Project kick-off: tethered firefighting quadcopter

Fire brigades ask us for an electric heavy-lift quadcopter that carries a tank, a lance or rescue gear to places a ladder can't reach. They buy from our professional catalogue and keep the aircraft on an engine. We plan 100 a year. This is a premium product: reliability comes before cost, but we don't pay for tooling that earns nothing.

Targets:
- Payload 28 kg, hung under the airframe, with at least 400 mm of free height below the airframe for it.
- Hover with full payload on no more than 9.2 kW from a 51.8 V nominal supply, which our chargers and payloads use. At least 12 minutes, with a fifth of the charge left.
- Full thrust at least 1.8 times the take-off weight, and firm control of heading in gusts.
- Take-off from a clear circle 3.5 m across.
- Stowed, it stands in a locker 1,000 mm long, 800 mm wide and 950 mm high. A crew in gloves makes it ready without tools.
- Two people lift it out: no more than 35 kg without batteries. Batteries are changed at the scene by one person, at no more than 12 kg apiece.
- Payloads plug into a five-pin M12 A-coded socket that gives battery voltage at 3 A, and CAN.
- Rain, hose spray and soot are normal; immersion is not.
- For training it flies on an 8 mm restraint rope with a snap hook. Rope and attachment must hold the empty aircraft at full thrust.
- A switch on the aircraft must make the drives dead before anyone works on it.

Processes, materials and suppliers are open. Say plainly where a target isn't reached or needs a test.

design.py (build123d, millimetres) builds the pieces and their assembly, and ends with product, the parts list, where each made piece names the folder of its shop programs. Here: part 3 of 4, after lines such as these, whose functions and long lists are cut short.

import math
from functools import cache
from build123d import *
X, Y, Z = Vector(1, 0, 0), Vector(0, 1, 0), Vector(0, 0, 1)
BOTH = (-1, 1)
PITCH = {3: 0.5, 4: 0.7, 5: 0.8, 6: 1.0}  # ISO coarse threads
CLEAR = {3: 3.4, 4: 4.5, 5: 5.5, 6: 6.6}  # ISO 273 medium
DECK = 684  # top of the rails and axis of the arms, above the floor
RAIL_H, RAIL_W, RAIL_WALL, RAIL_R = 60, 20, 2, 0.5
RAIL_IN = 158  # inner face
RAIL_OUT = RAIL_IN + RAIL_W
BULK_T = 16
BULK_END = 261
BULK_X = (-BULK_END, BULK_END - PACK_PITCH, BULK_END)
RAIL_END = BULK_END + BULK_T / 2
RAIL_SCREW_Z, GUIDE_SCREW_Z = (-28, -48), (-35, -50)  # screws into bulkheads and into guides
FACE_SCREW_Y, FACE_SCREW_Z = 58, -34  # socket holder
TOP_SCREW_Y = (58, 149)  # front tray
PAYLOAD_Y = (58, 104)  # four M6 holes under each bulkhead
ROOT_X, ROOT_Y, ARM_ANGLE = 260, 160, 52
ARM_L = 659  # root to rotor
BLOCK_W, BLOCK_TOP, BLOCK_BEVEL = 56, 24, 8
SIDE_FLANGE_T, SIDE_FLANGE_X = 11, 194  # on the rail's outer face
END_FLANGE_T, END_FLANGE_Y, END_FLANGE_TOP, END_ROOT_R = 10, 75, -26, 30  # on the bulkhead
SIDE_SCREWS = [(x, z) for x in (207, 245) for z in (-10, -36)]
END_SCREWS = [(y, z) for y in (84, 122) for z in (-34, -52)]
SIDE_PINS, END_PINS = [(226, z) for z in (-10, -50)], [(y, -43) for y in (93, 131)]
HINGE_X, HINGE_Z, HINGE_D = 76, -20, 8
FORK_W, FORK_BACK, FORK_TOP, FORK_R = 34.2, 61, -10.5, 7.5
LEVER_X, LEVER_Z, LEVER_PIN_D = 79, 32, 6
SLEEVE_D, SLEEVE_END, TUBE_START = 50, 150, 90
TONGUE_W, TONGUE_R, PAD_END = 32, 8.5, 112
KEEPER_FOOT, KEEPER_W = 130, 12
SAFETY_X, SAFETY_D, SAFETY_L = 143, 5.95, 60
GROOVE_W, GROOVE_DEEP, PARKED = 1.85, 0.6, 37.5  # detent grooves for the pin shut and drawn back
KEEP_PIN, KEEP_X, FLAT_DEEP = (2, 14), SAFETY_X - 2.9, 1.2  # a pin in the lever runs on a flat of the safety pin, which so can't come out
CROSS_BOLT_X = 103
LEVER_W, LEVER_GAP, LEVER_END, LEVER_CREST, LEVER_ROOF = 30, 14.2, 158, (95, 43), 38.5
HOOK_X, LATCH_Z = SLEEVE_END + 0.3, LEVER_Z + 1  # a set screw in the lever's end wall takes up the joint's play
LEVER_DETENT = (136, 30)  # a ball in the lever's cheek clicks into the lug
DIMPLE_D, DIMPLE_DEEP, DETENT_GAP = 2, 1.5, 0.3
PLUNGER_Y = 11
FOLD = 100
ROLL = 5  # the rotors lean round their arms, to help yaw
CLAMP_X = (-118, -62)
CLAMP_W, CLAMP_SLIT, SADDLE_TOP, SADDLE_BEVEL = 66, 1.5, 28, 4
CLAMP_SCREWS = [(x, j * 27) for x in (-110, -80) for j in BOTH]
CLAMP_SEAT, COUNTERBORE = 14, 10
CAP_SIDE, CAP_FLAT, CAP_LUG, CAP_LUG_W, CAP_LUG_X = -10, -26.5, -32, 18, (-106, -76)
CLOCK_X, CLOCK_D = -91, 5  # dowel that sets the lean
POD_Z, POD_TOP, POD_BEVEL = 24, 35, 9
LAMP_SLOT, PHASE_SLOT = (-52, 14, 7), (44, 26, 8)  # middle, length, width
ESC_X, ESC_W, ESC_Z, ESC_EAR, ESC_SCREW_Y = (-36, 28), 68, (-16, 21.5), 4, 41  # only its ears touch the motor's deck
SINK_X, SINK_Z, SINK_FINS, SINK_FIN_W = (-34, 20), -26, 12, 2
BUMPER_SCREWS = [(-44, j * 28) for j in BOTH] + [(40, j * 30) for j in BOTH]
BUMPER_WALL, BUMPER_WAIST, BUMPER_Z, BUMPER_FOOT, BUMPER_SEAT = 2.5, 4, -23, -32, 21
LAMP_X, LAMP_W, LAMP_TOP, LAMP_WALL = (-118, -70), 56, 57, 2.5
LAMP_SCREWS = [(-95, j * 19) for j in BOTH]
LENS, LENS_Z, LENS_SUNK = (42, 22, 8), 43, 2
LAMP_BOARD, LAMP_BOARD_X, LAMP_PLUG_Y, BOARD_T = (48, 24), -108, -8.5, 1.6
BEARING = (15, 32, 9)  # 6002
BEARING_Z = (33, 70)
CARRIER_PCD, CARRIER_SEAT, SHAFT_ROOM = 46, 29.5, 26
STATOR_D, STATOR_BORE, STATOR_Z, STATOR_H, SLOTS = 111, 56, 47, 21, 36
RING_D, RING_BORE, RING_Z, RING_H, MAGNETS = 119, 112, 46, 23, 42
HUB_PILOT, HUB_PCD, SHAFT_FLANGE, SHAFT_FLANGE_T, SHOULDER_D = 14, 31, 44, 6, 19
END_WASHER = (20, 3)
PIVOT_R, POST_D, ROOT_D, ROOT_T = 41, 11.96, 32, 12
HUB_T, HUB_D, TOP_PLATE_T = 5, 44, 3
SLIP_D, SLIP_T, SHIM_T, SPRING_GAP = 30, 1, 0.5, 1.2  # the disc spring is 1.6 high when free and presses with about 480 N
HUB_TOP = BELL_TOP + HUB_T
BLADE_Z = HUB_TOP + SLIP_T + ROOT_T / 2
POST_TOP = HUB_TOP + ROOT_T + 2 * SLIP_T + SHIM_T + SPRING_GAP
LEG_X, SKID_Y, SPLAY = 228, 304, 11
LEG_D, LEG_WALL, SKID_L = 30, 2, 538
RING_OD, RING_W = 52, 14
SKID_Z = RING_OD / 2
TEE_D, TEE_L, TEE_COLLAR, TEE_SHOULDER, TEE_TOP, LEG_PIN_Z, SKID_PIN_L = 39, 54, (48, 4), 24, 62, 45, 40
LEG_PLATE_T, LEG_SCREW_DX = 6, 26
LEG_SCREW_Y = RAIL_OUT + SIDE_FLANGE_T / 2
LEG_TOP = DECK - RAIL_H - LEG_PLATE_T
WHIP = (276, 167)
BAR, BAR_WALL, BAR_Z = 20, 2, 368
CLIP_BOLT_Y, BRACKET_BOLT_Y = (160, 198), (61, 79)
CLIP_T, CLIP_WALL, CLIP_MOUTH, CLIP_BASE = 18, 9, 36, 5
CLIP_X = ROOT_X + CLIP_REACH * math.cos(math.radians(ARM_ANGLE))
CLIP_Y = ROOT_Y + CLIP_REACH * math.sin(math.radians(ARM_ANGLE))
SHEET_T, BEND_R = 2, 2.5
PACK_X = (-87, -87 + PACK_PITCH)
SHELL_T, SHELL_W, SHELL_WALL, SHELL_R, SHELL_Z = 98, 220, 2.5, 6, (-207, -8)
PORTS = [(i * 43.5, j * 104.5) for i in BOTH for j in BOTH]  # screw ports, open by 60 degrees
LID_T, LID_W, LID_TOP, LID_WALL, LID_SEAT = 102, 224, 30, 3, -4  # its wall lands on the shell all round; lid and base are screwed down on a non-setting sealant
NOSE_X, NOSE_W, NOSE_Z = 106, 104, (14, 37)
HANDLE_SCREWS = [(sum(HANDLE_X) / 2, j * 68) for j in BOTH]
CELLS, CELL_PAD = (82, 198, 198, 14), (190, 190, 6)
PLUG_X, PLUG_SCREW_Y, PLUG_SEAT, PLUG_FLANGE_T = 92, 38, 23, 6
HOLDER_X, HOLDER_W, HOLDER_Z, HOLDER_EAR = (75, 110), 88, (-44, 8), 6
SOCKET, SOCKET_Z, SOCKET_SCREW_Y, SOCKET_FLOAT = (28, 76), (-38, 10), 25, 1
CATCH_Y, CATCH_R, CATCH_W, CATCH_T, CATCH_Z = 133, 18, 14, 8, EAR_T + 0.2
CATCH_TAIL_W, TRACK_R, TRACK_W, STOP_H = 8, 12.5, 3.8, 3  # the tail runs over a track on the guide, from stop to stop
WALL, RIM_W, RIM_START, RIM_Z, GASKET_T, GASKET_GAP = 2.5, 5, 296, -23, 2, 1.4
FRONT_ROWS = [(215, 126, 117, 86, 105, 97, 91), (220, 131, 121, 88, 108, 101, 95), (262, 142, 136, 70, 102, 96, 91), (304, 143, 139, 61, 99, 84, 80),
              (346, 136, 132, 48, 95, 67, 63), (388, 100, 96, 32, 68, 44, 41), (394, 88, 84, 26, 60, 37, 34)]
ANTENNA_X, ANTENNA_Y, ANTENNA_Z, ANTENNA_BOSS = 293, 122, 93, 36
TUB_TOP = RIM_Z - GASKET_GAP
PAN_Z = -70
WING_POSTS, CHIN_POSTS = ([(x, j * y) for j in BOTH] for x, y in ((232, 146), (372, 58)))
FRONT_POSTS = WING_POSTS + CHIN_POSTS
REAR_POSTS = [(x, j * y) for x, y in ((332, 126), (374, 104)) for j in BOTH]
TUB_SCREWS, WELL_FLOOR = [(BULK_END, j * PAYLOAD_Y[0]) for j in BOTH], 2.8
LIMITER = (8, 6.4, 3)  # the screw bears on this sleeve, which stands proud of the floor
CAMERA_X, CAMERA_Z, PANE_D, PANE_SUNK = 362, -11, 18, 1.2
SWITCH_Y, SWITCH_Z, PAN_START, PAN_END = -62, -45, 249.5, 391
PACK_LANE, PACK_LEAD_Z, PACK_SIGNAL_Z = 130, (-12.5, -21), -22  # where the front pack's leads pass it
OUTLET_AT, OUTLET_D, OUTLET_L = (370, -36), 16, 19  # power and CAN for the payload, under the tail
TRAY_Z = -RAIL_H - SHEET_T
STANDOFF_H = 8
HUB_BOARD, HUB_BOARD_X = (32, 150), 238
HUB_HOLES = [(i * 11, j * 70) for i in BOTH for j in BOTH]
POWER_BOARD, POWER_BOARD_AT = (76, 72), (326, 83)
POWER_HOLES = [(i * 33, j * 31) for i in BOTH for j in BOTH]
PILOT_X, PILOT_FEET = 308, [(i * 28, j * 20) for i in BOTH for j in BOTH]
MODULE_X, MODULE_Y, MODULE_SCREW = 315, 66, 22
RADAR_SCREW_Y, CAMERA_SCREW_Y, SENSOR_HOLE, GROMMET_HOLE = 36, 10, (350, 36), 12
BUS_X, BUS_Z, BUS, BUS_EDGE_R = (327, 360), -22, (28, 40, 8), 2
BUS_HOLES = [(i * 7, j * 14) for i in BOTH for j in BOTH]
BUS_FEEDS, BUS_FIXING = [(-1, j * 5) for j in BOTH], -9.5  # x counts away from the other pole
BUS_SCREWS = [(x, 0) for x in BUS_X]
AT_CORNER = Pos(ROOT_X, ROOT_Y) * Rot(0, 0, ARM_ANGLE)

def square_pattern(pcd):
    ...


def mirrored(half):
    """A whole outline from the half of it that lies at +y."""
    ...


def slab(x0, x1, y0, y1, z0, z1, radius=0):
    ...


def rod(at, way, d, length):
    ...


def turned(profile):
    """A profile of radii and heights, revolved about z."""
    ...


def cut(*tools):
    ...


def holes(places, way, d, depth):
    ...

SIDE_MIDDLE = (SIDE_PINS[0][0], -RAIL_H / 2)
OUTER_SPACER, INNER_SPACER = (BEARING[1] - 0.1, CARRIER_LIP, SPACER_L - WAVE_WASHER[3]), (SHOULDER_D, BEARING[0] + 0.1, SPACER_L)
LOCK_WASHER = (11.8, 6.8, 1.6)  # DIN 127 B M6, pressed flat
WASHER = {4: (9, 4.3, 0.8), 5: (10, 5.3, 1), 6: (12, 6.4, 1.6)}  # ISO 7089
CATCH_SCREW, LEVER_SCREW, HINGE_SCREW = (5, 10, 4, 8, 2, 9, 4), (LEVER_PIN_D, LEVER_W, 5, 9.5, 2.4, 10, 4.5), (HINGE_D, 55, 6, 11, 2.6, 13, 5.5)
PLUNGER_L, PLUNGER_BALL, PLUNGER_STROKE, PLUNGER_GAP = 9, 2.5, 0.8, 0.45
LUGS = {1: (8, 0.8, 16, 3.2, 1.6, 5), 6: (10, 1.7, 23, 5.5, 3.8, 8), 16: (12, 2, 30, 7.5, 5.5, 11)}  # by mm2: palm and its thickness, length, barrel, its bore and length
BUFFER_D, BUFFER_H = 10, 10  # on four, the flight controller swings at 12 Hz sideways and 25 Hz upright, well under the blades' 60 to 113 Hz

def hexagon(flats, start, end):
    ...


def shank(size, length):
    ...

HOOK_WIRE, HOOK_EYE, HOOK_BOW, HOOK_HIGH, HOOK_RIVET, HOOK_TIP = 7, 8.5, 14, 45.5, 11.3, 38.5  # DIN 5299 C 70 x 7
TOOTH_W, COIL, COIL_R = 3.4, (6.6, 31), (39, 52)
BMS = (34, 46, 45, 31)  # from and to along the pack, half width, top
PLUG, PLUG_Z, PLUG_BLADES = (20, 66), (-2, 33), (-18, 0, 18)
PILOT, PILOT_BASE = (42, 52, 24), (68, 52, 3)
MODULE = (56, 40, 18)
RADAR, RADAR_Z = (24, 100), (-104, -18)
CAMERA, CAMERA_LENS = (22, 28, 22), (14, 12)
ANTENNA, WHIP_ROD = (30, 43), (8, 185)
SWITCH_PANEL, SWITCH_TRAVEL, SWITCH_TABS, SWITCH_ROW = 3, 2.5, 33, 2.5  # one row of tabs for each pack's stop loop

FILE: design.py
def make_stator_core():
    with BuildPart() as part:
        with BuildSketch(Plane.XY.offset(STATOR_Z)):
            Circle(STATOR_D / 2)
            Circle(STATOR_D / 2 - 2, mode=Mode.SUBTRACT)
            with PolarLocations(STATOR_D / 2 - 1, SLOTS, start_angle=180 / SLOTS):
                Rectangle(4, 2, mode=Mode.SUBTRACT)
            with PolarLocations(STATOR_D / 2 - 11, SLOTS):
                Rectangle(20, TOOTH_W)
            Circle(COIL_R[0] - 2)
            Circle(STATOR_BORE / 2, mode=Mode.SUBTRACT)
        extrude(amount=STATOR_H)
    return part.part


def make_stator_winding():
    middle = STATOR_Z + STATOR_H / 2
    with BuildSketch(Plane.YZ.offset(COIL_R[0])) as turns:
        with Locations((0, middle)):
            SlotOverall(*COIL[::-1], rotation=90)
            Rectangle(TOOTH_W, STATOR_H, mode=Mode.SUBTRACT)
    with BuildPart() as part:
        with PolarLocations(0, SLOTS):
            add(Solid.extrude(turns.sketch.face(), X * (COIL_R[1] - COIL_R[0])))
        add(turned([(r, z) for r, z in ((COIL_R[0] - 3, STATOR_Z - 4), (COIL_R[0] + 1, STATOR_Z - 4), (COIL_R[0] + 1, STATOR_Z - 1), (COIL_R[0] - 3, STATOR_Z - 1))]))  # the phases' ring
    return part.part


def make_magnet_ring():
    with BuildPart() as part:
        with BuildSketch(Plane.XY.offset(RING_Z)):
            Circle(RING_D / 2)
            Circle(RING_BORE / 2, mode=Mode.SUBTRACT)
            with PolarLocations(RING_BORE / 2, MAGNETS):
                Rectangle(4, 1.2, mode=Mode.SUBTRACT)
        extrude(amount=RING_H)
    return part.part


def make_speed_controller():
    with BuildPart() as part:
        add(slab(*ESC_X, -ESC_W / 2, ESC_W / 2, *ESC_Z, 2))
        add([slab(-7, 7, j * (ESC_W / 2 - 6), j * (ESC_SCREW_Y + 6), POD_Z - ESC_EAR, POD_Z, 4) for j in BOTH])
        with BuildSketch(Plane.XY.offset(SINK_Z)):
            with Locations((sum(SINK_X) / 2, 0)), GridLocations(0, (ESC_W - SINK_FIN_W) / (SINK_FINS - 1), 1, SINK_FINS):
                Rectangle(SINK_X[1] - SINK_X[0], SINK_FIN_W)
        extrude(amount=ESC_Z[0] - SINK_Z)
        holes([(0, j * ESC_SCREW_Y, POD_Z) for j in BOTH], -Z, CLEAR[4], ESC_EAR)
    return part.part


def make_cell_block():
    thick, wide, high, count = CELLS
    low = SHELL_Z[0]
    with BuildPart() as part:
        add(slab(-thick / 2, thick / 2, -wide / 2, wide / 2, low, low + high))
        seams = [thick * (k / count - 0.5) for k in range(1, count)]
        cut(*(slab(x - 0.3, x + 0.3, -wide, wide, low, low + high).cut(slab(-thick, thick, 3 - wide / 2, wide / 2 - 3, low, low + high - 3)) for x in seams))
    return part.part


def make_cell_pad():
    """Covers the pouch's whole face and slides in on its film. Squeezed by 0.5 when new, the two take 6.5 mm of swelling."""
    with BuildPart() as part:
        add(case(CELL_PAD))
    return part.part


def make_pack_board():
    x0, x1, half, top = BMS
    with BuildPart() as part:
        add(slab(x0, x1, -half, half, SHELL_Z[0] + CELLS[2], top, 2))
    return part.part


def make_pack_plug():
    (thick, wide), (low, top) = PLUG, PLUG_Z
    with BuildPart() as part:
        add(slab(PLUG_X - thick / 2, PLUG_X + thick / 2, -wide / 2, wide / 2, low, top, 2))
        chamfer(part.faces().sort_by(Axis.Z)[0].edges(), 1.5)
        add(slab(PLUG_X - 5, PLUG_X + 5, -PLUG_SCREW_Y - 5, PLUG_SCREW_Y + 5, PLUG_SEAT - PLUG_FLANGE_T, PLUG_SEAT, 3))
        add([slab(PLUG_X - 6, PLUG_X + 6, y - 1.5, y + 1.5, low - 16, low) for y in PLUG_BLADES])
        holes([(PLUG_X, j * PLUG_SCREW_Y, PLUG_SEAT) for j in BOTH], -Z, 3, PLUG_FLANGE_T)
    return part.part


def make_pack_socket():
    (thick, wide), (low, top) = SOCKET, SOCKET_Z
    with BuildPart() as part:
        add(slab(PLUG_X - thick / 2, PLUG_X + thick / 2, -wide / 2, wide / 2, low, top, 2))
        cut(slab(PLUG_X - PLUG[0] / 2 - 0.4, PLUG_X + PLUG[0] / 2 + 0.4, -PLUG[1] / 2 - 0.4, PLUG[1] / 2 + 0.4, PLUG_Z[0] - 1, top, 2))
        chamfer(part.faces().sort_by(Axis.Z)[-1].inner_wires()[0].edges(), 1.5)
        cut(*(slab(PLUG_X - 6.5, PLUG_X + 6.5, y - 1.5, y + 1.5, PLUG_Z[0] - 18, top) for y in PLUG_BLADES))
        holes([(PLUG_X, j * SOCKET_SCREW_Y, low) for j in BOTH], Z, 4, 9)
    return part.part


def case(size, low=0, radius=3):
    return slab(-size[0] / 2, size[0] / 2, -size[1] / 2, size[1] / 2, low, low + size[2], radius)


def make_flight_controller():
    with BuildPart() as part:
        add([case(PILOT_BASE), case(PILOT)])
        chamfer(part.faces().sort_by(Axis.Z)[-1].edges(), 2)
        holes([(x, y, 0) for x, y in PILOT_FEET], Z, CLEAR[4], PILOT_BASE[2])
    return part.part


def make_module():
    with BuildPart() as part:
        add(case(MODULE))
        cut(*(slab(x - 1.5, x + 1.5, -MODULE[1], MODULE[1], MODULE[2] - 2, MODULE[2]) for x in range(-18, 19, 6)))
        holes([(i * MODULE_SCREW, 0, 0) for i in BOTH], Z, 3, 8)
    return part.part


def make_radar():
    low, top = RADAR_Z
    with BuildPart() as part:
        add(case((*RADAR, top - low), low, 6))
        add([rod((0, j * RADAR_SCREW_Y, top), Z, 10, -top) for j in BOTH])
        holes([(0, j * RADAR_SCREW_Y, 0) for j in BOTH], -Z, 3, 8)
    return part.part


def make_camera():
    with BuildPart() as part:
        add(case(CAMERA, -CAMERA[2], 2))
        add(rod((CAMERA[0] / 2, 0, CAMERA_Z), X, *CAMERA_LENS))
        holes([(0, j * CAMERA_SCREW_Y, 0) for j in BOTH], -Z, 3, 8)
    return part.part


def make_satellite_antenna():
    r, high = ANTENNA[0] / 2, ANTENNA[1]
    with BuildPart() as part:
        add(turned([*shank(6, 9), (r, 0), (r - 0.5, high, 3), (0, high)]))
    return part.part


def make_whip():
    r, length = WHIP_ROD[0] / 2, WHIP_ROD[1]
    with BuildPart() as part:
        add(turned([*shank(6, LEG_PLATE_T + 2), (r + 1.5, 0), (r + 1.5, 14), (r, 20), (r - 1, length, 2), (0, length)]))
    return part.part


def make_switch_body():
    with BuildPart() as part:
        add(turned([(0, -26), (7, -26), (7, -15), (8, -15), (8, 0), (9, 0), (9, 1.2), (8.2, 2), (6.1, 2), (6.1, -0.6 - SWITCH_TRAVEL), (0, -0.6 - SWITCH_TRAVEL)]))
        add([slab(x - 0.25, x + 0.25, y - 1.4, y + 1.4, -SWITCH_TABS, -26) for x in (-4, 0, 4) for y in (-SWITCH_ROW, SWITCH_ROW)])
    return part.part


def make_switch_nut():
    with BuildPart() as part:
        add(hexagon(18, -5, -2))
        holes([(0, 0, 0)], -Z, 16.08, 5)
    return part.part


def make_switch_button():
    with BuildPart() as part:
        add(turned([(0, -0.5), (6, -0.5), (6, 2.3, 0.25), (0, 2.3)]))
    return part.part


def make_payload_socket():
    """IEC 61076-2-101, M12 A-coded."""
    r = OUTLET_D / 2
    with BuildPart() as part:
        add(turned([(0, -OUTLET_L), (4, -OUTLET_L), (4, -15), (r, -15), (r, 0), (10, 0), (10, 4), (6, 4), (6, -5), (4.2, -5), (4.2, 3), (0, 3)]))
        holes([(x, y, 3) for x, y in [(0, 0), *square_pattern(5)]], -Z, 1, 7)
    return part.part


def make_payload_nut():
    with BuildPart() as part:
        add(hexagon(19, 0, 3))
        holes([(0, 0, 0)], Z, OUTLET_D + 0.08, 3)
    return part.part


# ---------------------------------------------------------------- where each copy stands

def facing(at, way, x_way=None):
    return Location(Plane(at, x_dir=x_way, z_dir=way))


def on(frames, *places):
    return [frame * place for frame in frames for place in places or [Location()]]


def row(frames, points, way):
    return on(frames, *(facing(at, way) for at in points))


def quarter(i, j):
    """Turns a piece that is drawn at +x, +y to its corner; half of them lie upside down."""
    return {(1, 1): Rot(0, 0, 0), (1, -1): Rot(180, 0, 0), (-1, -1): Rot(0, 0, 180), (-1, 1): Rot(0, 180, 0)}[i, j]


CORNERS = {"near front": (-1, -1), "far front": (-1, 1), "far rear": (1, 1), "near rear": (1, -1)}
HUB_ANGLES = (207, 95, 123, 245)
QUARTERS = list(CORNERS.values())
FRAME = [Pos(0, 0, DECK)]
NOSE = on(FRAME, Rot(0, 0, 180))
ARMS = on(FRAME, *(Pos(i * ROOT_X, j * ROOT_Y) * Rot(0, 0, j * (90 - i * (90 - ARM_ANGLE))) for i, j in QUARTERS))
PODS = [arm * Pos(ARM_L, 0) * Rot(i * j * ROLL, 0, 0) for arm, (i, j) in zip(ARMS, QUARTERS)]
HUBS = [pod * Rot(0, 0, angle) for pod, angle in zip(PODS, HUB_ANGLES)]
PIVOTS = [Rot(0, 0, turn) * Pos(PIVOT_R, 0) for turn in (0, 180)]
POSTS = on(HUBS, *PIVOTS)
SKIDS = [Pos(0, j * SKID_Y, SKID_Z) * Rot(0, 0, 90 - 90 * j) * Rot(SPLAY, 0, 0) for j in BOTH]
LEGS = [SKIDS[j > 0] * Pos(i * j * LEG_X, 0) for i, j in QUARTERS]
CLIPS = [Pos(0, 0, BAR_Z) * quarter(i, j) for i, j in QUARTERS]
BRACKET = [facing((-LEG_X - BAR / 2, 0, BAR_Z - BAR / 2), -X, -Y)]
PACKS = on(FRAME, *(Pos(x, 0) for x in PACK_X))
GUIDES = on(PACKS, Rot(0, 0, 180), Rot(0, 0, 0))
CATCHES = on(GUIDES, Pos(0, CATCH_Y, CATCH_Z))
PILOT_AT = on(NOSE, Pos(PILOT_X, 0, SHEET_T))
BUFFERS = on(PILOT_AT, *(Pos(x, y) for x, y in PILOT_FEET))
MODULES = on(NOSE, *(Pos(MODULE_X, j * MODULE_Y, SHEET_T) for j in BOTH))
HUB_BOARD_AT = on(NOSE, Pos(HUB_BOARD_X, 0, STANDOFF_H))
POWER_AT = on(FRAME, Pos(*POWER_BOARD_AT, TRAY_Z + STANDOFF_H))
SWITCH = on(FRAME, facing((PAN_END, SWITCH_Y, SWITCH_Z), X, Y))
HOOK = [facing((208, -338, 72), (46, -12, -24), (24, 0, 46))]

# Bolts of the busbars: two drives' lugs lie back to back on the first of each pair, a pack's lug on the second.
DRIVE_BOLTS, PACK_BOLTS = ([(bar + i * abs(BUS_HOLES[0][0]), j * abs(BUS_HOLES[0][1]), j) for bar in BUS_X for j in BOTH] for i in BOTH)
THIN_LUG_T, THICK_LUG_T = LUGS[6][1], LUGS[16][1]
UNDER_LUGS = [facing((x, y, BUS_Z + THIN_LUG_T), -Z, Y * j) for x, y, j in DRIVE_BOLTS]
OVER_LUGS = [facing((x, y, BUS_Z + THIN_LUG_T), Z, Y * j) for x, y, j in DRIVE_BOLTS]
PACK_LUGS = [facing((x, y, BUS_Z), Z, Y * j) for x, y, j in PACK_BOLTS]
BUSBARS = on(FRAME, *(facing((bar, 0, BUS_Z), Z, X * i) for bar, i in zip(BUS_X, BOTH)))
FEED_LUGS = on(BUSBARS, *(Pos(x, y) for x, y in BUS_FEEDS))
BUS_WASHERS = on(on(FRAME, *OVER_LUGS), Pos(0, 0, THIN_LUG_T)) + on(on(FRAME, *PACK_LUGS), Pos(0, 0, THICK_LUG_T))
BOARD_HOLES = on(HUB_BOARD_AT, *(Pos(x, y) for x, y in HUB_HOLES)) + on(POWER_AT, *(Pos(x, y) for x, y in POWER_HOLES))
CLIP_BOLTS = row(CLIPS, [(LEG_X - BAR / 2, y, 0) for y in CLIP_BOLT_Y], -X)
BRACKET_BOLTS = row(BRACKET, [(j * y, BAR / 2, SHEET_T) for j in BOTH for y in BRACKET_BOLT_Y], Z)
BAR_WASHERS = on(CLIP_BOLTS, facing((0, 0, -CLIP_BASE - BAR), -Z)) + on(BRACKET_BOLTS, facing((0, 0, -SHEET_T - BAR), -Z))
PLUNGERS = on(ARMS, facing((SAFETY_X + SAFETY_D / 2 + PLUNGER_GAP, PLUNGER_Y, LEVER_Z), -X), facing((LEVER_DETENT[0], -KEEPER_W / 2 - DETENT_GAP, LEVER_DETENT[1]), Y))
CATCH_PLUNGERS = row(CATCHES, [(0, TRACK_R, 0)], -Z)
SEAL_AT = facing((BULK_END - BULK_T / 2, 0, -RAIL_H / 2), -X, -Y)
LENSES = on(PODS, facing((LAMP_X[0] + LENS_SUNK, 0, LENS_Z), -X, Y))

PLACES = {
    "Near rail": on(FRAME, Pos(0, -RAIL_IN - RAIL_W / 2)),
    "Far rail": on(FRAME, Pos(0, RAIL_IN + RAIL_W / 2)),
    "Bulkhead": on(FRAME, *(Pos(x, 0) * Rot(0, 0, 90) for x in BULK_X)),
    "Rail screw": on(FRAME, *(facing((x, j * (RAIL_IN + RAIL_WALL), z), Y * j) for j in BOTH for x in BULK_X for z in RAIL_SCREW_Z)),
    "Nut plate": on(FRAME, *(facing((i * SIDE_MIDDLE[0], j * (RAIL_OUT - RAIL_WALL), SIDE_MIDDLE[1]), -Y * j, X * j) for i, j in QUARTERS)),
    "Rail bush": [Pos(0, 0, DECK - RAIL_H / 2) * quarter(i, j) for i, j in QUARTERS],
    "Corner block A": ARMS[::2],
    "Corner block B": ARMS[1::2],
    "Side screw": on(FRAME, *(facing((i * x, j * (RAIL_OUT + SIDE_FLANGE_T), z), Y * j) for i, j in QUARTERS for x, z in SIDE_SCREWS)),
    "End screw": on(FRAME, *(facing((i * (RAIL_END + END_FLANGE_T), j * y, z), X * i) for i, j in QUARTERS for y, z in END_SCREWS)),
    "Side pin": on(FRAME, *(facing((i * x, j * (RAIL_OUT + SIDE_FLANGE_T), z), Y * j) for i, j in QUARTERS for x, z in SIDE_PINS)),
    "End pin": on(FRAME, *(facing((i * (RAIL_END + END_FLANGE_T), j * y, z), X * i) for i, j in QUARTERS for y, z in END_PINS)),
    "Duct bush": ARMS,
    "Front seal": on(NOSE, SEAL_AT),
    "Rear seal": on(FRAME, SEAL_AT),
    "Hinge screw": row(ARMS, [(HINGE_X, HINGE_SCREW[1] - BLOCK_W / 2, HINGE_Z)], -Y),
    "Hinge washer": row(ARMS, [(HINGE_X, BLOCK_W / 2, HINGE_Z)], Y),
    "Hinge nut": row(ARMS, [(HINGE_X, BLOCK_W / 2 + WASHER[6][2], HINGE_Z)], Y),
    "Hinge bush": on(ARMS, *(facing((HINGE_X, j * TONGUE_W / 2, HINGE_Z), Y * j) for j in BOTH)),
    "Lever screw": row(ARMS, [(LEVER_X, LEVER_W / 2, LEVER_Z)], -Y),
    "Lever washer": row(ARMS, [(LEVER_X, LEVER_W / 2, LEVER_Z)], Y),
    "Lever nut": row(ARMS, [(LEVER_X, LEVER_W / 2 + WASHER[5][2], LEVER_Z)], Y),
    "Latch screw": row(ARMS, [(LEVER_END, 0, LATCH_Z)], X),
    "Fold lever": ARMS,
    "Safety pin": on(ARMS, facing((SAFETY_X, 0, LEVER_Z), Y, -X)),
    "Keep pin": on(ARMS, facing((KEEP_X, PLUNGER_Y, LEVER_ROOF + 2.5), Z, -Y)),
    "Plunger body": PLUNGERS,
    "Plunger ball": PLUNGERS,
    "Arm socket": ARMS,
    "Arm liner": ARMS,
    "Arm tube A": ARMS[::2],
    "Arm tube B": ARMS[1::2],
    "Cross bolt": row(ARMS, [(CROSS_BOLT_X, 0, SLEEVE_D / 2)], Z),
    "Cross nut": row(ARMS, [(CROSS_BOLT_X, 0, HINGE_Z - TONGUE_R)], -Z),
    "Motor mount": PODS,
    "Clamp cap": PODS,
    "Clamp screw": row(PODS, [(x, y, CLAMP_SEAT) for x, y in CLAMP_SCREWS], Z),
    "Clamp dowel": row(PODS, [(CLOCK_X, 0, CAP_LUG)], Z),
    "Stator carrier": PODS,
    "Carrier screw": row(PODS, [(x, y, CARRIER_SEAT) for x, y in square_pattern(CARRIER_PCD)], -Z),
    "Stator core": PODS,
    "Stator winding": PODS,
    "Bearing outer ring": on(PODS, *(Pos(0, 0, z) for z in BEARING_Z)),
    "Bearing inner ring": on(PODS, *(Pos(0, 0, z) for z in BEARING_Z)),
    "Outer spacer": on(PODS, Pos(0, 0, BEARING_Z[1] - OUTER_SPACER[2])),
    "Bearing spring": on(PODS, Pos(0, 0, BEARING_Z[0] + BEARING[2])),
    "Inner spacer": on(HUBS, Pos(0, 0, BEARING_Z[0] + BEARING[2])),
    "Motor shaft": HUBS,
    "End washer": on(HUBS, Pos(0, 0, BEARING_Z[0] - END_WASHER[1])),
    "Shaft screw": row(HUBS, [(0, 0, BEARING_Z[0] - END_WASHER[1])], -Z),
    "Motor bell": HUBS,
    "Magnet ring": HUBS,
    "Blade clamp": HUBS,
    "Blade post": POSTS,
    "Hub screw": row(HUBS, [(x, y, HUB_TOP) for x, y in square_pattern(HUB_PCD)], Z),
    "Slip washer": on(POSTS, Pos(0, 0, HUB_TOP), Pos(0, 0, BLADE_Z + ROOT_T / 2)),
    "Blade shim": on(POSTS, Pos(0, 0, POST_TOP - SPRING_GAP - SHIM_T)),
    "Blade spring": on(POSTS, Pos(0, 0, POST_TOP - SPRING_GAP)),
    "Top plate": on(HUBS, Pos(0, 0, POST_TOP)),
    "Post washer": on(POSTS, Pos(0, 0, POST_TOP + TOP_PLATE_T)),
    "Post screw": on(POSTS, Pos(0, 0, POST_TOP + TOP_PLATE_T + WASHER[6][2])),
    "Blade CCW": on(on(HUBS[::2], *PIVOTS), Pos(0, 0, BLADE_Z)),
    "Blade CW": on(on(HUBS[1::2], *PIVOTS), Pos(0, 0, BLADE_Z)),
    "Blade bush": on(POSTS, Pos(0, 0, BLADE_Z - ROOT_T / 2)),
    "Speed controller": PODS,
    "Controller screw": row(PODS, [(0, j * ESC_SCREW_Y, POD_Z - ESC_EAR) for j in BOTH], -Z),
    "Pod bumper": PODS,
    "Bumper screw": row(PODS, [(x, y, BUMPER_SEAT) for x, y in BUMPER_SCREWS], -Z),
    "Lamp housing": PODS,
    "Lamp screw": row(PODS, [(x, y, LAMP_TOP - 4) for x, y in LAMP_SCREWS], Z),
    "Red lens": LENSES[:2],
    "Green lens": LENSES[2:],
    "Lamp board": on(PODS, facing((LAMP_BOARD_X, 0, SADDLE_TOP + LAMP_BOARD[1] / 2), -X, -Y)),
    "Leg": LEGS,
    "Leg plate": [Pos(0, 0, LEG_TOP + LEG_PLATE_T * (i != j)) * quarter(i, j) for i, j in QUARTERS],
    "Leg screw": [facing((i * LEG_X + n * LEG_SCREW_DX, j * LEG_SCREW_Y, LEG_TOP), -Z) for i, j in QUARTERS for n in BOTH],
    "Front crossbar": [Pos(-LEG_X, 0, BAR_Z) * Rot(0, 0, 90)],
    "Rear crossbar": [Pos(LEG_X, 0, BAR_Z) * Rot(0, 0, 90)],
    "Skid": SKIDS,
    "Skid tee": LEGS,
    "Leg pin": row(LEGS, [(LEG_D / 2, 0, LEG_PIN_Z)], X),
    "Skid pin": row(LEGS, [(0, SKID_PIN_L / 2, 0)], Y),
    "Foot ring": [SKIDS[j > 0] * facing((i * j * (LEG_X + n * (TEE_L + RING_W) / 2), 0, 0), X * i * j) for i, j in QUARTERS for n in BOTH],
    "Skid plug": on(SKIDS, *(facing((i * SKID_L / 2, 0, 0), X * i) for i in BOTH)),
    "Stowage clip": on(CLIPS, Pos(CLIP_X, CLIP_Y)),
    "Clip bolt": CLIP_BOLTS,
    "Slotted bracket": BRACKET,
    "Bracket bolt": BRACKET_BOLTS,
    "Bar washer": BAR_WASHERS,
    "Bar nut": on(BAR_WASHERS, Pos(0, 0, WASHER[4][2])),
    "Whip antenna": [facing((-WHIP[0], j * WHIP[1], LEG_TOP), -Z) for j in BOTH],
    "Pack guide": GUIDES,
    "Guide screw": row(GUIDES, [(0, RAIL_IN + RAIL_WALL, z) for z in GUIDE_SCREW_Z], Y),
    "Catch insert": CATCHES,
    "Pack catch": CATCHES,
    "Catch ring": on(CATCHES, Pos(0, 0, (CATCH_T + CATCH_SCREW[1]) / 2)),
    "Catch screw": CATCHES,
    "Catch plunger": CATCH_PLUNGERS,
    "Catch ball": CATCH_PLUNGERS,
    "Socket holder": PACKS,
    "Holder screw": row(PACKS, [(HOLDER_X[0] + HOLDER_EAR, j * FACE_SCREW_Y, FACE_SCREW_Z) for j in BOTH], X),
    "Pack socket": PACKS,
    "Socket screw": row(PACKS, [(PLUG_X, j * SOCKET_SCREW_Y, SOCKET_Z[0]) for j in BOTH], -Z),
    "Pack shell": PACKS,
    "Pack base": PACKS,
    "Base screw": row(PACKS, [(x, y, SHELL_Z[0] - 4) for x, y in PORTS], -Z),
    "Cell block": PACKS,
    "Cell pad": on(PACKS, *(facing((i * CELLS[0] / 2, 0, SHELL_Z[0] + CELLS[2] / 2), X * i, Y) for i in BOTH)),
    "Pack board": PACKS,
    "Pack lid": PACKS,
    "Pack handle": PACKS,
    "Handle screw": row(PACKS, [(x, y, LID_TOP - LID_WALL) for x, y in HANDLE_SCREWS], -Z),
    "Plug shield": PACKS,
    "Lid screw": row(PACKS, [(x, y, LID_SEAT) for x, y in PORTS], Z),
    "Pack plug": PACKS,
    "Plug screw": row(PACKS, [(PLUG_X, j * PLUG_SCREW_Y, NOSE_Z[1]) for j in BOTH], Z),
    "Front tray": NOSE,
    "Grommet": on(NOSE, *(Pos(x, y) for x, y in mirrored([SENSOR_HOLE]))),
    "Front tray screw": row(NOSE, [(BULK_END, j * y, SHEET_T) for j in BOTH for y in TOP_SCREW_Y], Z),
    "Standoff": on(BOARD_HOLES, Pos(0, 0, -STANDOFF_H)),
    "Board screw": on(BOARD_HOLES, Pos(0, 0, BOARD_T)),
    "Hub board": HUB_BOARD_AT,
    "Buffer plate": on(BUFFERS, Pos(), facing((0, 0, BUFFER_H), -Z)),
    "Buffer rubber": BUFFERS,
    "Buffer nut": on(BUFFERS, facing((0, 0, -SHEET_T), -Z), Pos(0, 0, BUFFER_H + PILOT_BASE[2])),
    "Flight controller": on(PILOT_AT, Pos(0, 0, BUFFER_H)),
    "Positioning receiver": MODULES[:1],
    "Radio": MODULES[1:],
    "Module screw": row(MODULES, [(i * MODULE_SCREW, 0, -SHEET_T) for i in BOTH], -Z),
    "Radar": on(NOSE, Pos(PILOT_X, 0)),
    "Camera": on(NOSE, Pos(CAMERA_X, 0)),
    "Sensor screw": row(NOSE, [(x, j * y, SHEET_T) for x, y in ((PILOT_X, RADAR_SCREW_Y), (CAMERA_X, CAMERA_SCREW_Y)) for j in BOTH], Z),
    "Front cover": NOSE,
    "Camera window": row(NOSE, [(FRONT_ROWS[-1][0] - PANE_SUNK, 0, CAMERA_Z)], X),
    "Front insert": row(NOSE, [(x, y, SHEET_T) for x, y in FRONT_POSTS], -Z),
    "Front cover screw": row(NOSE, [(x, y, 0) for x, y in WING_POSTS], -Z),
    "Satellite antenna": on(NOSE, *(Pos(ANTENNA_X, j * ANTENNA_Y, ANTENNA_Z) for j in BOTH)),
    "Antenna nut": row(NOSE, [(ANTENNA_X, j * ANTENNA_Y, ANTENNA_Z - WALL) for j in BOTH], -Z),
    "Nose tub": NOSE,
    "Front gasket": on(NOSE, Pos(0, 0, TUB_TOP)),
    "Tub sleeve": on(NOSE, *(Pos(x, y, -RAIL_H - LIMITER[2]) for x, y in TUB_SCREWS)),
    "Tub screw": row(NOSE, [(x, y, -RAIL_H - LIMITER[2]) for x, y in TUB_SCREWS], -Z),
    "Chin screw": row(NOSE, [(x, y, -WELL_FLOOR) for x, y in CHIN_POSTS], -Z),
    "Rear tray": on(FRAME, Pos(0, 0, TRAY_Z)),
    "Rear tray screw": row(FRAME, [(BULK_END, j * y, TRAY_Z) for j in BOTH for y in PAYLOAD_Y], -Z),
    "Power board": POWER_AT,
    "Busbar carrier": FRAME,
    "Busbar carrier screw": row(FRAME, [(x, y, TRAY_Z) for x, y in BUS_SCREWS], -Z),
    "Busbar": BUSBARS,
    "Busbar screw": on(BUSBARS, Pos(BUS_FIXING, 0)),
    "Drive lug": on(FRAME, *UNDER_LUGS, *OVER_LUGS),
    "Pack lug": on(FRAME, *PACK_LUGS),
    "Lug washer": BUS_WASHERS,
    "Lug lock washer": on(BUS_WASHERS, Pos(0, 0, WASHER[6][2])),
    "Busbar bolt": on(BUS_WASHERS, Pos(0, 0, WASHER[6][2] + LOCK_WASHER[2])),
    "Feed lug": FEED_LUGS,
    "Feed washer": on(FEED_LUGS, Pos(0, 0, LUGS[1][1])),
    "Feed screw": on(FEED_LUGS, Pos(0, 0, LUGS[1][1] + WASHER[4][2])),
    "Rear cover": FRAME,
    "Rear insert": row(FRAME, [(x, y, 0) for x, y in REAR_POSTS], -Z),
    "Cover pillar": on(FRAME, *(Pos(x, y, -RAIL_H) for x, y in REAR_POSTS)),
    "Rear pan": FRAME,
    "Rear gasket": on(FRAME, Pos(0, 0, TUB_TOP)),
    "Pan screw": row(FRAME, [(x, y, PAN_Z) for x, y in REAR_POSTS], -Z),
    "Arming switch": SWITCH,
    "Arming button": SWITCH,
    "Switch nut": on(SWITCH, Pos(0, 0, 2 - SWITCH_PANEL)),
    "Payload socket": row(FRAME, [(*OUTLET_AT, PAN_Z)], -Z),
    "Payload nut": on(FRAME, facing((*OUTLET_AT, PAN_Z + WALL), Z, Y)),
    "Snap hook": HOOK,
    "Hook gate": HOOK,
    "Rope end": [Location()],
}


# ---------------------------------------------------------------- helpers for the product's lists

def copies(name, piece):
    return [place * piece for place in PLACES[name]]


def every(*names):
    return [f"{name}-{n + 1}" for name in names for n in range(len(PLACES[name]))]


def share(k, *names, of=4):
    """The copies that belong to the k-th of several like groups."""
    return [copy for name in names for n, copy in enumerate(every(name)) if n * of // len(PLACES[name]) == k]


def handed(k, first, second):
    return share(k // 2, (first, second)[k % 2], of=2)


def numbers(vector):
    return [round(v, 4) for v in vector]


def point(frame, *at):
    return numbers((frame * Pos(*at)).position)


def way(frame, vector):
    return numbers((frame * Pos(vector)).position - frame.position)


def put(names, vector=Z, travel=40):
    """Steps that bring copies in from a direction in their own axes."""
    steps = {}
    for copy in names:
        name, n = copy.rsplit("-", 1)
        steps.setdefault(tuple(way(PLACES[name][int(n) - 1], vector)), []).append(copy)
    return [{"put": some, "from": list(direction), "travel": travel} for direction, some in steps.items()]


def aside(name, steps, direction, travel, then=None):
    moves = {"path": [numbers(direction * travel), numbers(then)]} if then else {"from": numbers(direction), "travel": travel}
    return [{"group": name, "steps": steps}, {"put": ["@" + name], **moves}]


def first(*names):
    return [{"put": list(names)}]


def pairs(these, those, how):
    """Joins each of these to its share of those."""
    return [[copy, those[n * len(those) // len(these)], how] for n, copy in enumerate(these)]


def thread(male, d, start, end, pitch=None):
    return {"male": male, "d": d, "pitch": pitch or PITCH[d], "from": list(start), "to": list(end)}


def cable(d, finish, *stretches):
    """Each stretch is a body and its corner points; corners are rounded to more than three diameters."""
    corners = [(body, Vector(at)) for body, points in stretches for at in points]
    ways = [(b - a).normalized() for (_, a), (_, b) in zip(corners, corners[1:])]
    through = [(*corners[0], ways[0])]
    for (body, at), u, v in zip(corners[1:], ways, ways[1:]):
        back = 3.1 * d * math.tan(math.radians(u.get_angle(v)) / 2)
        through += [(body, at - u * back, u), (body, at + v * back, v)] if back > 1 else [(body, at, (u + v).normalized())]
    return {"d": d, "finish": finish, "through": [[body, numbers(at), numbers(u)] for body, at, u in [*through, (*corners[-1], ways[-1])]]}


# ---------------------------------------------------------------- wiring; it is laid out at +x, +y and mirrored. Its ties, and the braided sleeve that bundles the leads through each fold, are left out

RED, BLACK = "red rubber", "black rubber"
LANE, REAR_LANE, SIGNAL_LANE, RAIL_LANE, BOLT_LANE = 280, 276.5, 272, 165.9, 7.6
DUCT = {"plus": (-6, 7.5), "minus": (-6, 1.5), "signal": (6, 4)}  # across and up in the arm
SLACK_X, SLACK_R, SLACK_PITCH, SLACK_TURNS, SLACK_PHASE = 195, 17.5, 120, 2, {"plus": 135, "minus": 255, "signal": 15}
IN_RAIL = {"plus": -6.2, "minus": -12, "trunk": -17.8}
POWER_PORTS = {"plus": (311, 55), "minus": (348, 55), "far drive": (295, 99), "near drive": (302.5, 57), "trunk": (308, 109), "front pack": (295, 85), "rear pack": (295, 71), "switch": (358, 76), "second switch": (358, 88), "payload": (357, 100)}
FEED_PITCH, POWER_TOP = 5.4, TRAY_Z + STANDOFF_H + BOARD_T
PORT_Z, HUB_PORT_Z = POWER_TOP + 16.5, STANDOFF_H + BOARD_T + 3
HUB_PORTS = {"drive": 58, "trunk": 38, "controller": 0}


def at_corner(i, j, points, frame=Location()):
    return [Vector(i * p.X, j * p.Y, DECK + p.Z) for p in ((frame * Pos(at)).position for at in points)]


def meets_arm(across, x=None, y=None):
    """Where a lane along the frame meets a line along the arm."""
    sin, cos = math.sin(math.radians(ARM_ANGLE)), math.cos(math.radians(ARM_ANGLE))
    return (x - ROOT_X + across * sin) / cos if y is None else (y - ROOT_Y - across * cos) / sin


def slack(phase):
    """Loose turns in the tube: they give 60 mm, and folding draws 50."""
    turns = [math.radians(phase + 90 * k) for k in range(4 * SLACK_TURNS + 1)]
    return [(SLACK_X + k * SLACK_PITCH / 4, SLACK_R * math.cos(a), SLACK_R * math.sin(a)) for k, a in enumerate(turns)]


def pack_cables(name, place):
    """Plus, signals and minus, from the pack's board to its plug."""
    ends = lambda y: [(place * Pos(x, y, PLUG_SEAT)).position for x in (BMS[1], PLUG_X - PLUG[0] / 2)]
    return [cable(d, finish, (name, ends(y))) for y, d, finish in zip(PLUG_BLADES, (8, 3, 8), (RED, BLACK, BLACK))]


def arm_cables(name, i, j):
    arm, pod = f"{name} arm", AT_CORNER * Pos(ARM_L, 0) * Rot(ROLL, 0, 0)
    here, block, in_pod = (lambda *points, f=f: at_corner(i, j, points, f) for f in (Location(), AT_CORNER, pod))
    rear = lambda *points: at_corner(1, j, points)
    outward = lambda t, z, end, phase: [("frame", block((FORK_BACK + 6, t, z))), (arm, block((TUBE_START + 2, t, z), (CROSS_BOLT_X, math.copysign(BOLT_LANE, t), z), (SLEEVE_END, t, z), *slack(phase), (ARM_L - 160, t, z)) + in_pod((CLAMP_X[1], end, 9), (ESC_X[0], end, 9)))]
    found = []
    for (pole, finish), (x, y, _) in zip((("plus", RED), ("minus", BLACK)), DRIVE_BOLTS[1::2]):
        (t, z), mouth = DUCT[pole], y + LUGS[6][2] - LUGS[6][0] / 2
        lug, high = BUS_Z + THIN_LUG_T + i * LUGS[6][3] / 2, (z if i > 0 else IN_RAIL[pole]) + 7
        climb = [(x, mouth, lug), (x, mouth + 11.5 - 1.5 * i, lug), (x, mouth + 11.5 - 1.5 * i + 0.75 * (high - lug), high), (LANE, 118, high), (REAR_LANE if i > 0 else LANE, 140, high - 7)]
        if i > 0:
            start = rear(*climb) + block((meets_arm(t, x=REAR_LANE), t, z))
        else:
            enters = meets_arm(t, y=RAIL_LANE)
            start = rear(*climb, (LANE, RAIL_LANE, high - 7)) + block((enters, t, high - 7), (enters + 15, t, high - 7), (enters + 39, t, z))
        found.append(cable(5.5, finish, ("frame", start), *outward(t, z, -4.5 if pole == "plus" else -13.5, SLACK_PHASE[pole])))
    t, z = DUCT["signal"]
    if i < 0:
        start = here((HUB_BOARD_X + HUB_BOARD[0] / 2, HUB_PORTS["drive"], HUB_PORT_Z), (SIGNAL_LANE, HUB_PORTS["drive"], HUB_PORT_Z), (SIGNAL_LANE, 110, HUB_PORT_Z), (SIGNAL_LANE, 140, z))
    elif j > 0:
        start = here((*POWER_PORTS["far drive"], PORT_Z), (*POWER_PORTS["far drive"], -14), (SIGNAL_LANE, 114, -14), (SIGNAL_LANE, 150, z))
    else:
        x, y = POWER_PORTS["near drive"]
        start = at_corner(1, 1, [(x, y, PORT_Z), (x, y, -5), (308, 38, -5), (308, -58, -5)]) + here((300, 78, z), (SIGNAL_LANE, 92, z))
    found.append(cable(4, BLACK, ("frame", start + block((meets_arm(t, x=SIGNAL_LANE), t, z))), *outward(t, z, 8, SLACK_PHASE["signal"])))
    found += [cable(5, BLACK, (arm, in_pod((ESC_X[1], y, 12), (PHASE_SLOT[0], y, 12), (PHASE_SLOT[0], y, STATOR_Z - 5)))) for y in (-8, 0, 8)]
    found.append(cable(2.5, BLACK, (arm, in_pod((ESC_X[0], 0, 15), (LAMP_SLOT[0], 0, 15), (LAMP_SLOT[0], 0, 31.5), (LAMP_BOARD_X, 0, 31.5)))))
    return found


def body_cables():
    lay = lambda d, finish, *points: cable(d, finish, ("frame", at_corner(1, 1, points)))
    nose = lambda d, *points: cable(d, BLACK, ("frame", at_corner(-1, -1, points)))
    (front, rear), side, found = (x + PLUG_X for x in PACK_X), SOCKET[1] / 2, []
    mouth, lug = BUS_HOLES[1][1] + LUGS[16][2] - LUGS[16][0] / 2, BUS_Z + LUGS[16][3] / 2
    for (x, _, _), finish, z, turn, bow, rise in zip(PACK_BOLTS[1::2], (RED, BLACK), PACK_LEAD_Z, (78, 100), (68, 80), (10, 0)):
        found.append(lay(8, finish, (front, -side, z), (front, -PACK_LANE, z), (BULK_END, -PACK_LANE, z), (x, -turn, z), (x, -mouth - 8, lug), (x, -mouth, lug)))
        found.append(lay(8, finish, (rear - 2, side, lug + rise), (rear - 2, bow, lug + rise), (x, bow, lug), (x, mouth, lug)))
    for i, bar, finish, (x, y) in zip(BOTH, BUS_X, (RED, BLACK), (POWER_PORTS["plus"], POWER_PORTS["minus"])):
        for j, (along, across), drop in zip(BOTH, BUS_FEEDS, (-40, -33)):
            end, z, pad = bar + i * (along + LUGS[1][2] - LUGS[1][0] / 2), BUS_Z + LUGS[1][3] / 2, y + j * FEED_PITCH / 2
            found.append(lay(2.4, finish, (end, across, z), (end + 7.5 * i, across, z), (end + 7.5 * i, 28 + across, drop), (x, pad, drop), (x, pad, POWER_TOP)))
    (x, y), (x2, y2), (x3, y3), (x4, y4), (x5, y5), (x6, y6) = (POWER_PORTS[port] for port in ("front pack", "rear pack", "trunk", "switch", "payload", "second switch"))
    low, z, tabs = PORT_Z + 9.5, PACK_SIGNAL_Z, PAN_END - SWITCH_TABS + 3
    found += [lay(3, BLACK, (front, side, z), (front, PACK_LANE, z), (BULK_END, PACK_LANE, z), (x, y, z), (x, y, PORT_Z)),
              lay(3, BLACK, (rear + 3, side, low), (rear + 3, side + 12, low), (x2, y2, low), (x2, y2, PORT_Z)),
              lay(3, BLACK, (tabs, SWITCH_Y + 4, SWITCH_Z + SWITCH_ROW), (tabs, -32, SWITCH_Z + SWITCH_ROW), (377, -22, -46), (377, 40, -46), (377, 68, low), (x4, y4, low), (x4, y4, PORT_Z)),
              lay(3, BLACK, (tabs, SWITCH_Y + 4, SWITCH_Z - SWITCH_ROW), (tabs, -32, SWITCH_Z - SWITCH_ROW), (377, -22, -51), (377, 44, -51), (373, 78, low), (x6, y6, low), (x6, y6, PORT_Z)),
              lay(4, BLACK, (*OUTLET_AT, PAN_Z + OUTLET_L), (*OUTLET_AT, -38), (384, -20, -38), (384, 60, -38), (380, 80, low + 3), (x5, y5, low + 3), (x5, y5, PORT_Z))]
    z, edge, port = IN_RAIL["trunk"], HUB_BOARD_X + HUB_BOARD[0] / 2, HUB_PORTS["trunk"]
    found.append(lay(5, BLACK, (x3, y3, PORT_Z), (x3, y3, z), (LANE, 138, z), (LANE, RAIL_LANE, z), (-LANE, RAIL_LANE, z), (-LANE, 138, z), (-LANE, 100, HUB_PORT_Z), (-LANE, port, HUB_PORT_Z), (-edge, port, HUB_PORT_Z)))
    top, inner, outer = SHEET_T + BUFFER_H + 14, MODULE_Y - MODULE[1] / 2, MODULE_Y + MODULE[1] / 2
    found.append(nose(4, (edge, 0, HUB_PORT_Z), (edge + 7, 0, HUB_PORT_Z), (edge + 22, 0, top), (PILOT_X - PILOT[0] / 2, 0, top)))
    found += [nose(3, (PILOT_X, j * PILOT[1] / 2, 17), (PILOT_X, j * inner, 17)) for j in BOTH]
    stud = ANTENNA_Z - 9
    found += [nose(2.5, (ANTENNA_X, -outer, 12), (ANTENNA_X, -ANTENNA_Y, 12), (ANTENNA_X, -ANTENNA_Y, stud)),
              nose(2.5, (ANTENNA_X + 6, -MODULE_Y, SHEET_T + MODULE[2]), (ANTENNA_X + 6, -MODULE_Y, 46), (ANTENNA_X, ANTENNA_Y, 46), (ANTENNA_X, ANTENNA_Y, stud))]
    whip = lambda j: [(286, j * 112, 9), (285, j * 122, -23), (WHIP[0], j * 140, -23), (WHIP[0], j * WHIP[1], -23), (WHIP[0], j * WHIP[1], -RAIL_H + 2)]
    found += [nose(2.5, (300, outer, 9), (300, outer + 10, 9), *whip(1)),
              nose(2.5, (MODULE_X - MODULE[0] / 2, 52, 18), (277, 52, 18), (283, 30, 30), (283, -60, 30), (286, -96, 9), *whip(-1))]
    (x, y), front_face = SENSOR_HOLE, PILOT_X + PILOT[0] / 2
    found += [nose(3, (PILOT_X + RADAR[0] / 2, -y, -30), (x, -y, -30), (x, -y, top), (front_face + 10, -6, top), (front_face, -6, top)),
              nose(3, (CAMERA_X - 4, CAMERA[1] / 2, -14), (CAMERA_X - 4, y - 10, -14), (x, y, -14), (x, y, 12), (x + 6, MODULE_Y - 8, 12), (MODULE_X + MODULE[0] / 2, MODULE_Y - 8, 12))]
    return found


def rope():
    """From the hook away over the floor."""
    start = ["frame", point(HOOK[0], HOOK_EYE - HOOK_BOW, 5, HOOK_HIGH), way(HOOK[0], Y)]
    return {"d": ROPE_D, "finish": ORANGE, "through": [start, *cable(ROPE_D, ORANGE, ("frame", ROPE))["through"][1:]]}


def make_rope_end():
    """Knotted into the hook's eye, led round the near rear leg and back through the hook."""
    r, leg, wire, rise = (LEG_D + ROPE_D) / 2, LEGS[3] * Pos(0, 0, ROPE_Z) * Rot(0, 0, 180), 5 - HOOK_EYE, 4
    tail, under, eye, knot, bow, end = ((HOOK[0] * Pos(at)).position for at in
                                        ((0, -HOOK_EYE, wire), (0, 0, wire - HOOK_EYE), (0, 0, 5), (0, -10, 2), (HOOK_EYE - HOOK_BOW, -5, HOOK_HIGH), (HOOK_EYE - HOOK_BOW, 5, HOOK_HIGH)))
    turns = leg * Edge.make_helix(2 * rise, rise, r)
    with BuildPart() as part:
        with BuildLine():
            Line(end, bow)
            Spline(bow, turns @ 0, tangents=(bow - end, turns % 0))
            add(turns)
            Spline(turns @ 1, eye, tangents=(turns % 1, end - bow))
            ThreePointArc(eye, under, tail)
        with BuildSketch(Plane(end, z_dir=bow - end)):
            Circle(ROPE_D / 2)
        sweep()
        with Locations(knot):
            Sphere(0.9 * ROPE_D)
    return part.part


ROPE_D, ROPE_Z, ORANGE = 8, 31, "#e8641e fabric"
ROPE = [(250, -360, 40), (300, -392, 4), (352, -445, 4), (788, -952, 4)]

# ---------------------------------------------------------------- joints and order

LEVER_OPEN, BLADE_BACK, BLADE_FORTH, STOWED, CATCH_OPEN = 147, 127.6, 149.3, 90, 90
ARM_PIECES = ("Arm socket", "Arm liner", "Hinge bush", "Cross bolt", "Cross nut", "Motor mount", "Clamp cap", "Clamp screw", "Clamp dowel", "Stator carrier", "Carrier screw", "Stator core", "Stator winding", "Bearing outer ring",
              "Outer spacer", "Bearing spring", "Speed controller", "Controller screw", "Pod bumper", "Bumper screw", "Lamp housing", "Lamp screw", "Lamp board")
ROTOR_PIECES = ("Motor shaft", "Bearing inner ring", "Inner spacer", "End washer", "Shaft screw", "Motor bell", "Magnet ring", "Blade clamp", "Blade post", "Hub screw", "Slip washer", "Blade shim", "Blade spring", "Top plate",
                "Post washer", "Post screw")
PACK_PIECES = ("Pack shell", "Pack base", "Base screw", "Cell block", "Cell pad", "Pack board", "Pack lid", "Pack handle", "Handle screw", "Plug shield", "Lid screw", "Pack plug", "Plug screw")
PACK_NAMES = ("front pack", "rear pack")
CATCH_NAMES = [f"{pack} {side} catch" for pack in PACK_NAMES for side in ("near", "far")]
TUBES = [handed(k, "Arm tube A", "Arm tube B")[0] for k in range(4)]
BLOCKS = [handed(k, "Corner block A", "Corner block B")[0] for k in range(4)]
BLADES = [copy for k in range(4) for copy in handed(k, "Blade CCW", "Blade CW")]
LENS_COPIES = every("Red lens", "Green lens")


def stowed(k, name):
    """The hub lies across the arm, and both blades point inboard."""
    turn = (90 - HUB_ANGLES[k] + 90) % 180 - 90
    inboard = STOWED if (HUB_ANGLES[k] + turn) % 360 == 90 else -STOWED
    return {f"{name} rotor": turn, f"{name} blade 1": inboard, f"{name} blade 2": -inboard}


def arm_bodies(k, name):
    return {f"{name} arm": [*share(k, *ARM_PIECES), TUBES[k], LENS_COPIES[k]], f"{name} rotor": share(k, *ROTOR_PIECES), f"{name} lever": share(k, "Fold lever", "Lever screw", "Lever washer", "Lever nut", "Latch screw", "Keep pin", "Plunger body"),
            f"{name} pin": share(k, "Safety pin"), f"{name} ball": [f"Plunger ball-{2 * k + 1}"], f"{name} lever ball": [f"Plunger ball-{2 * k + 2}"],
            **{f"{name} blade {n + 1}": [BLADES[2 * k + n], f"Blade bush-{2 * k + n + 1}"] for n in (0, 1)}}


def blade_range(k):
    return [-BLADE_FORTH, BLADE_BACK] if k % 2 else [-BLADE_BACK, BLADE_FORTH]

def arm_joints(k, name):
    arm, n = ARMS[k], k + 1
    joint = lambda part, kind, base, at, axis, **more: {"name": f"{name} {part}", "type": kind, "on": base, "moves": f"{name} {more.pop('moves', part)}", "at": at, "axis": axis, **more}
    unlocked = {f"{name} pin": PARKED}
    return [joint("fold", "hinge", "frame", point(arm, HINGE_X, 0, HINGE_Z), way(arm, Y), moves="arm", range=[0, FOLD], holds_by=[f"Latch screw-{n}", f"Arm socket-{n}"], after={**unlocked, f"{name} lever": 110, **stowed(k, name)}),
            joint("lever", "hinge", "frame", point(arm, LEVER_X, 0, LEVER_Z), way(arm, -Y), range=[0, LEVER_OPEN], holds_by=[f"Safety pin-{n}", f"Arm socket-{n}"], after=unlocked),
            joint("pin", "slide", f"{name} lever", point(arm, SAFETY_X, 0, LEVER_Z), way(arm, Y), range=[0, PARKED], holds_by=[f"Plunger ball-{2 * k + 1}", f"Safety pin-{n}"]),
            *(joint(ball, "slide", f"{name} lever", point(place, 0, 0, 0), way(place, -Z), range=[0, PLUNGER_STROKE]) for ball, place in zip(("ball", "lever ball"), PLUNGERS[2 * k:])),
            joint("rotor", "hinge", f"{name} arm", point(PODS[k], 0, 0, BEARING_Z[1]), way(PODS[k], Z)),
            *(joint(f"blade {b + 1}", "hinge", f"{name} rotor", point(POSTS[2 * k + b], 0, 0, BLADE_Z), way(PODS[k], Z), range=blade_range(k), holds_by=[f"Slip washer-{4 * k + 2 * b + 2}", BLADES[2 * k + b]]) for b in (0, 1))]


def arm_stops(k, name):
    n = k + 1
    stop = lambda joint, at, *between: {"joint": f"{name} {joint}", "at": at, "between": list(between)}
    stops = [stop("fold", 0, f"Arm socket-{n}", BLOCKS[k]), stop("fold", FOLD, TUBES[k], f"Stowage clip-{n}"), stop("lever", 0, f"Fold lever-{n}", f"Arm socket-{n}"), stop("lever", LEVER_OPEN, f"Fold lever-{n}", BLOCKS[k]),
             stop("pin", 0, f"Safety pin-{n}", f"Fold lever-{n}"), stop("pin", PARKED, f"Safety pin-{n}", f"Keep pin-{n}")]
    for b in (0, 1):
        screw = share(k, "Hub screw")[((0, 3), (1, 2))[k % 2][b]]
        stops += [stop(f"blade {b + 1}", at, BLADES[2 * k + b], screw if abs(at) == BLADE_BACK else f"Top plate-{n}") for at in blade_range(k)]
    return stops


def arm_order(k, name):
    mine = lambda *names: share(k, *names)
    up, out = Vector(way(PODS[k], Z)), Vector(way(ARMS[k], X))
    (lower_outer, upper_outer), (lower_inner, upper_inner) = mine("Bearing outer ring"), mine("Bearing inner ring")
    hub = [*first(*mine("Blade clamp")), *put(mine("Blade post"), -Z, 30)]
    bell = [*first(*mine("Motor bell")), *put(mine("Magnet ring"), -Z), *put(mine("Motor shaft"), -Z, 70), *aside(f"{name} hub", hub, up, 40), *put(mine("Hub screw"))]
    motor = [*first(*mine("Stator carrier")), *put([upper_outer, upper_inner], -Z, 55), *put(mine("Outer spacer"), -Z, 45), *put(mine("Inner spacer"), -Z, 45), *put(mine("Bearing spring"), -Z), *put([lower_outer, lower_inner], -Z),
             *put(mine("Stator core", "Stator winding"), Z, 50), *aside(f"{name} bell", bell, up, 70), *put(mine("End washer"), -Z), *put(mine("Shaft screw"))]
    tube = [*first(*mine("Arm socket")), *put(mine("Hinge bush")), *put(mine("Arm liner"), X, 70), *put([TUBES[k]], X, 70), *put(mine("Cross bolt"), Z, 70), *put(mine("Cross nut"))]
    cap = [*first(*mine("Clamp cap")), *put(mine("Clamp dowel"), -Z)]
    lamp = [*first(*mine("Lamp housing")), *put([LENS_COPIES[k]]), *put(mine("Lamp board"), -Y)]
    arm = [*first(*mine("Motor mount")), *aside(f"{name} motor", motor, up, 30), *put(mine("Carrier screw")), *put(mine("Speed controller"), -Z), *put(mine("Controller screw")), *aside(f"{name} tube", tube, -up, 60),
           *aside(f"{name} cap", cap, -up, 40), *put(mine("Clamp screw")), *put(mine("Pod bumper"), -Z, 70), *put(mine("Bumper screw"), Z, 60), *aside(f"{name} lamp", lamp, up, 50), *put(mine("Lamp screw"))]
    pin_plunger, lever_plunger = zip(mine("Plunger body"), mine("Plunger ball"))
    return [*aside(f"{name} arm", arm, out, 40), *put(mine("Hinge screw"), Z, 75), *put(mine("Hinge washer")), *put(mine("Hinge nut")),
            *put(mine("Fold lever")), *put(mine("Lever screw"), Z, 45), *put(mine("Lever washer")), *put(mine("Lever nut")), *put(mine("Latch screw"), Z, 15),
            *put(lever_plunger, -Z, 15), *put(mine("Safety pin"), Z, 55), *put(mine("Keep pin"), Z, 20), *put(pin_plunger, -Z, 15)]


def propeller_order(k, name):
    washers, up = share(k, "Slip washer"), Vector(way(PODS[k], Z))
    blades = [step for b in (0, 1) for step in aside(f"{name} blade {b + 1}", [*first(BLADES[2 * k + b]), *put([f"Blade bush-{2 * k + b + 1}"])], up, 20)]
    return [*put(washers[::2]), *blades, *put(washers[1::2]), *put(share(k, "Blade shim")), *put(share(k, "Blade spring")), *put(share(k, "Top plate")), *put(share(k, "Post washer")), *put(share(k, "Post screw"))]


def frame_order():
    guides = [step for k in range(4) for step in aside(f"guide {k + 1}", [*first(*share(k, "Pack guide")), *put(share(k, "Catch insert"))], way(GUIDES[k], -Y), 20)]
    sockets = [step for k in (0, 1) for step in aside(f"socket {k + 1}", [*first(*share(k, "Socket holder", of=2)), *put(share(k, "Pack socket", of=2), Z, 60), *put(share(k, "Socket screw", of=2))], X, 20)]
    plates = [step for k, (i, _) in enumerate(QUARTERS) for step in aside(f"nut plate {k + 1}", [*first(*share(k, "Rail bush")), *put(share(k, "Nut plate"), -Z, 15)], X * i, 80)]
    return [*first("Near rail-1"), *put(every("Bulkhead"), X), *put(share(0, "Rail screw", of=2)), *put(["Far rail-1"], Y), *put(share(1, "Rail screw", of=2)), *guides, *put(every("Guide screw")),
            *plates, *put(BLOCKS, X, 60), *put(every("Side screw")), *put(every("End screw")), *put(every("Side pin", "End pin"), Z, 25), *put(every("Duct bush"), X),
            *put(every("Front seal", "Rear seal"), Z, 15), *sockets, *put(every("Holder screw"))]


def gear_order():
    steps = []
    for k, bar in enumerate(("Front crossbar-1", "Rear crossbar-1")):
        legs = share(k, "Leg", of=2)
        plates = {"put": share(k, "Leg plate", of=2), "from": [0, 0, 1], "travel": 20}
        steps += aside(f"leg frame {k + 1}", [*first(bar), *put(legs, Y), plates], -Z, 30)
    steps += put(every("Leg screw"), Z, 25)
    for side, corners in enumerate(((0, 3), (1, 2))):
        rings = [share(k, "Foot ring") for k in corners]
        tees = [step for k in corners for step in put(share(k, "Skid tee"), X * math.prod(QUARTERS[k]), 90)]
        skid = [*first(f"Skid-{side + 1}"), *put([r[0] for r in rings], Z, 100), *tees, *put([f"Skid pin-{k + 1}" for k in corners], Z, 50), *put([r[1] for r in rings]), *put(share(side, "Skid plug", of=2))]
        steps += aside(f"skid {side + 1}", skid, way(SKIDS[side], -Z), 50)
    return [*steps, *put(every("Leg pin")), *put(every("Stowage clip"), X), *put(["Slotted bracket-1"]), *put(every("Bar washer"), Z, 10), *put(every("Bar nut"), Z, 6.5), *put(every("Clip bolt", "Bracket bolt")), *put(every("Whip antenna"))]
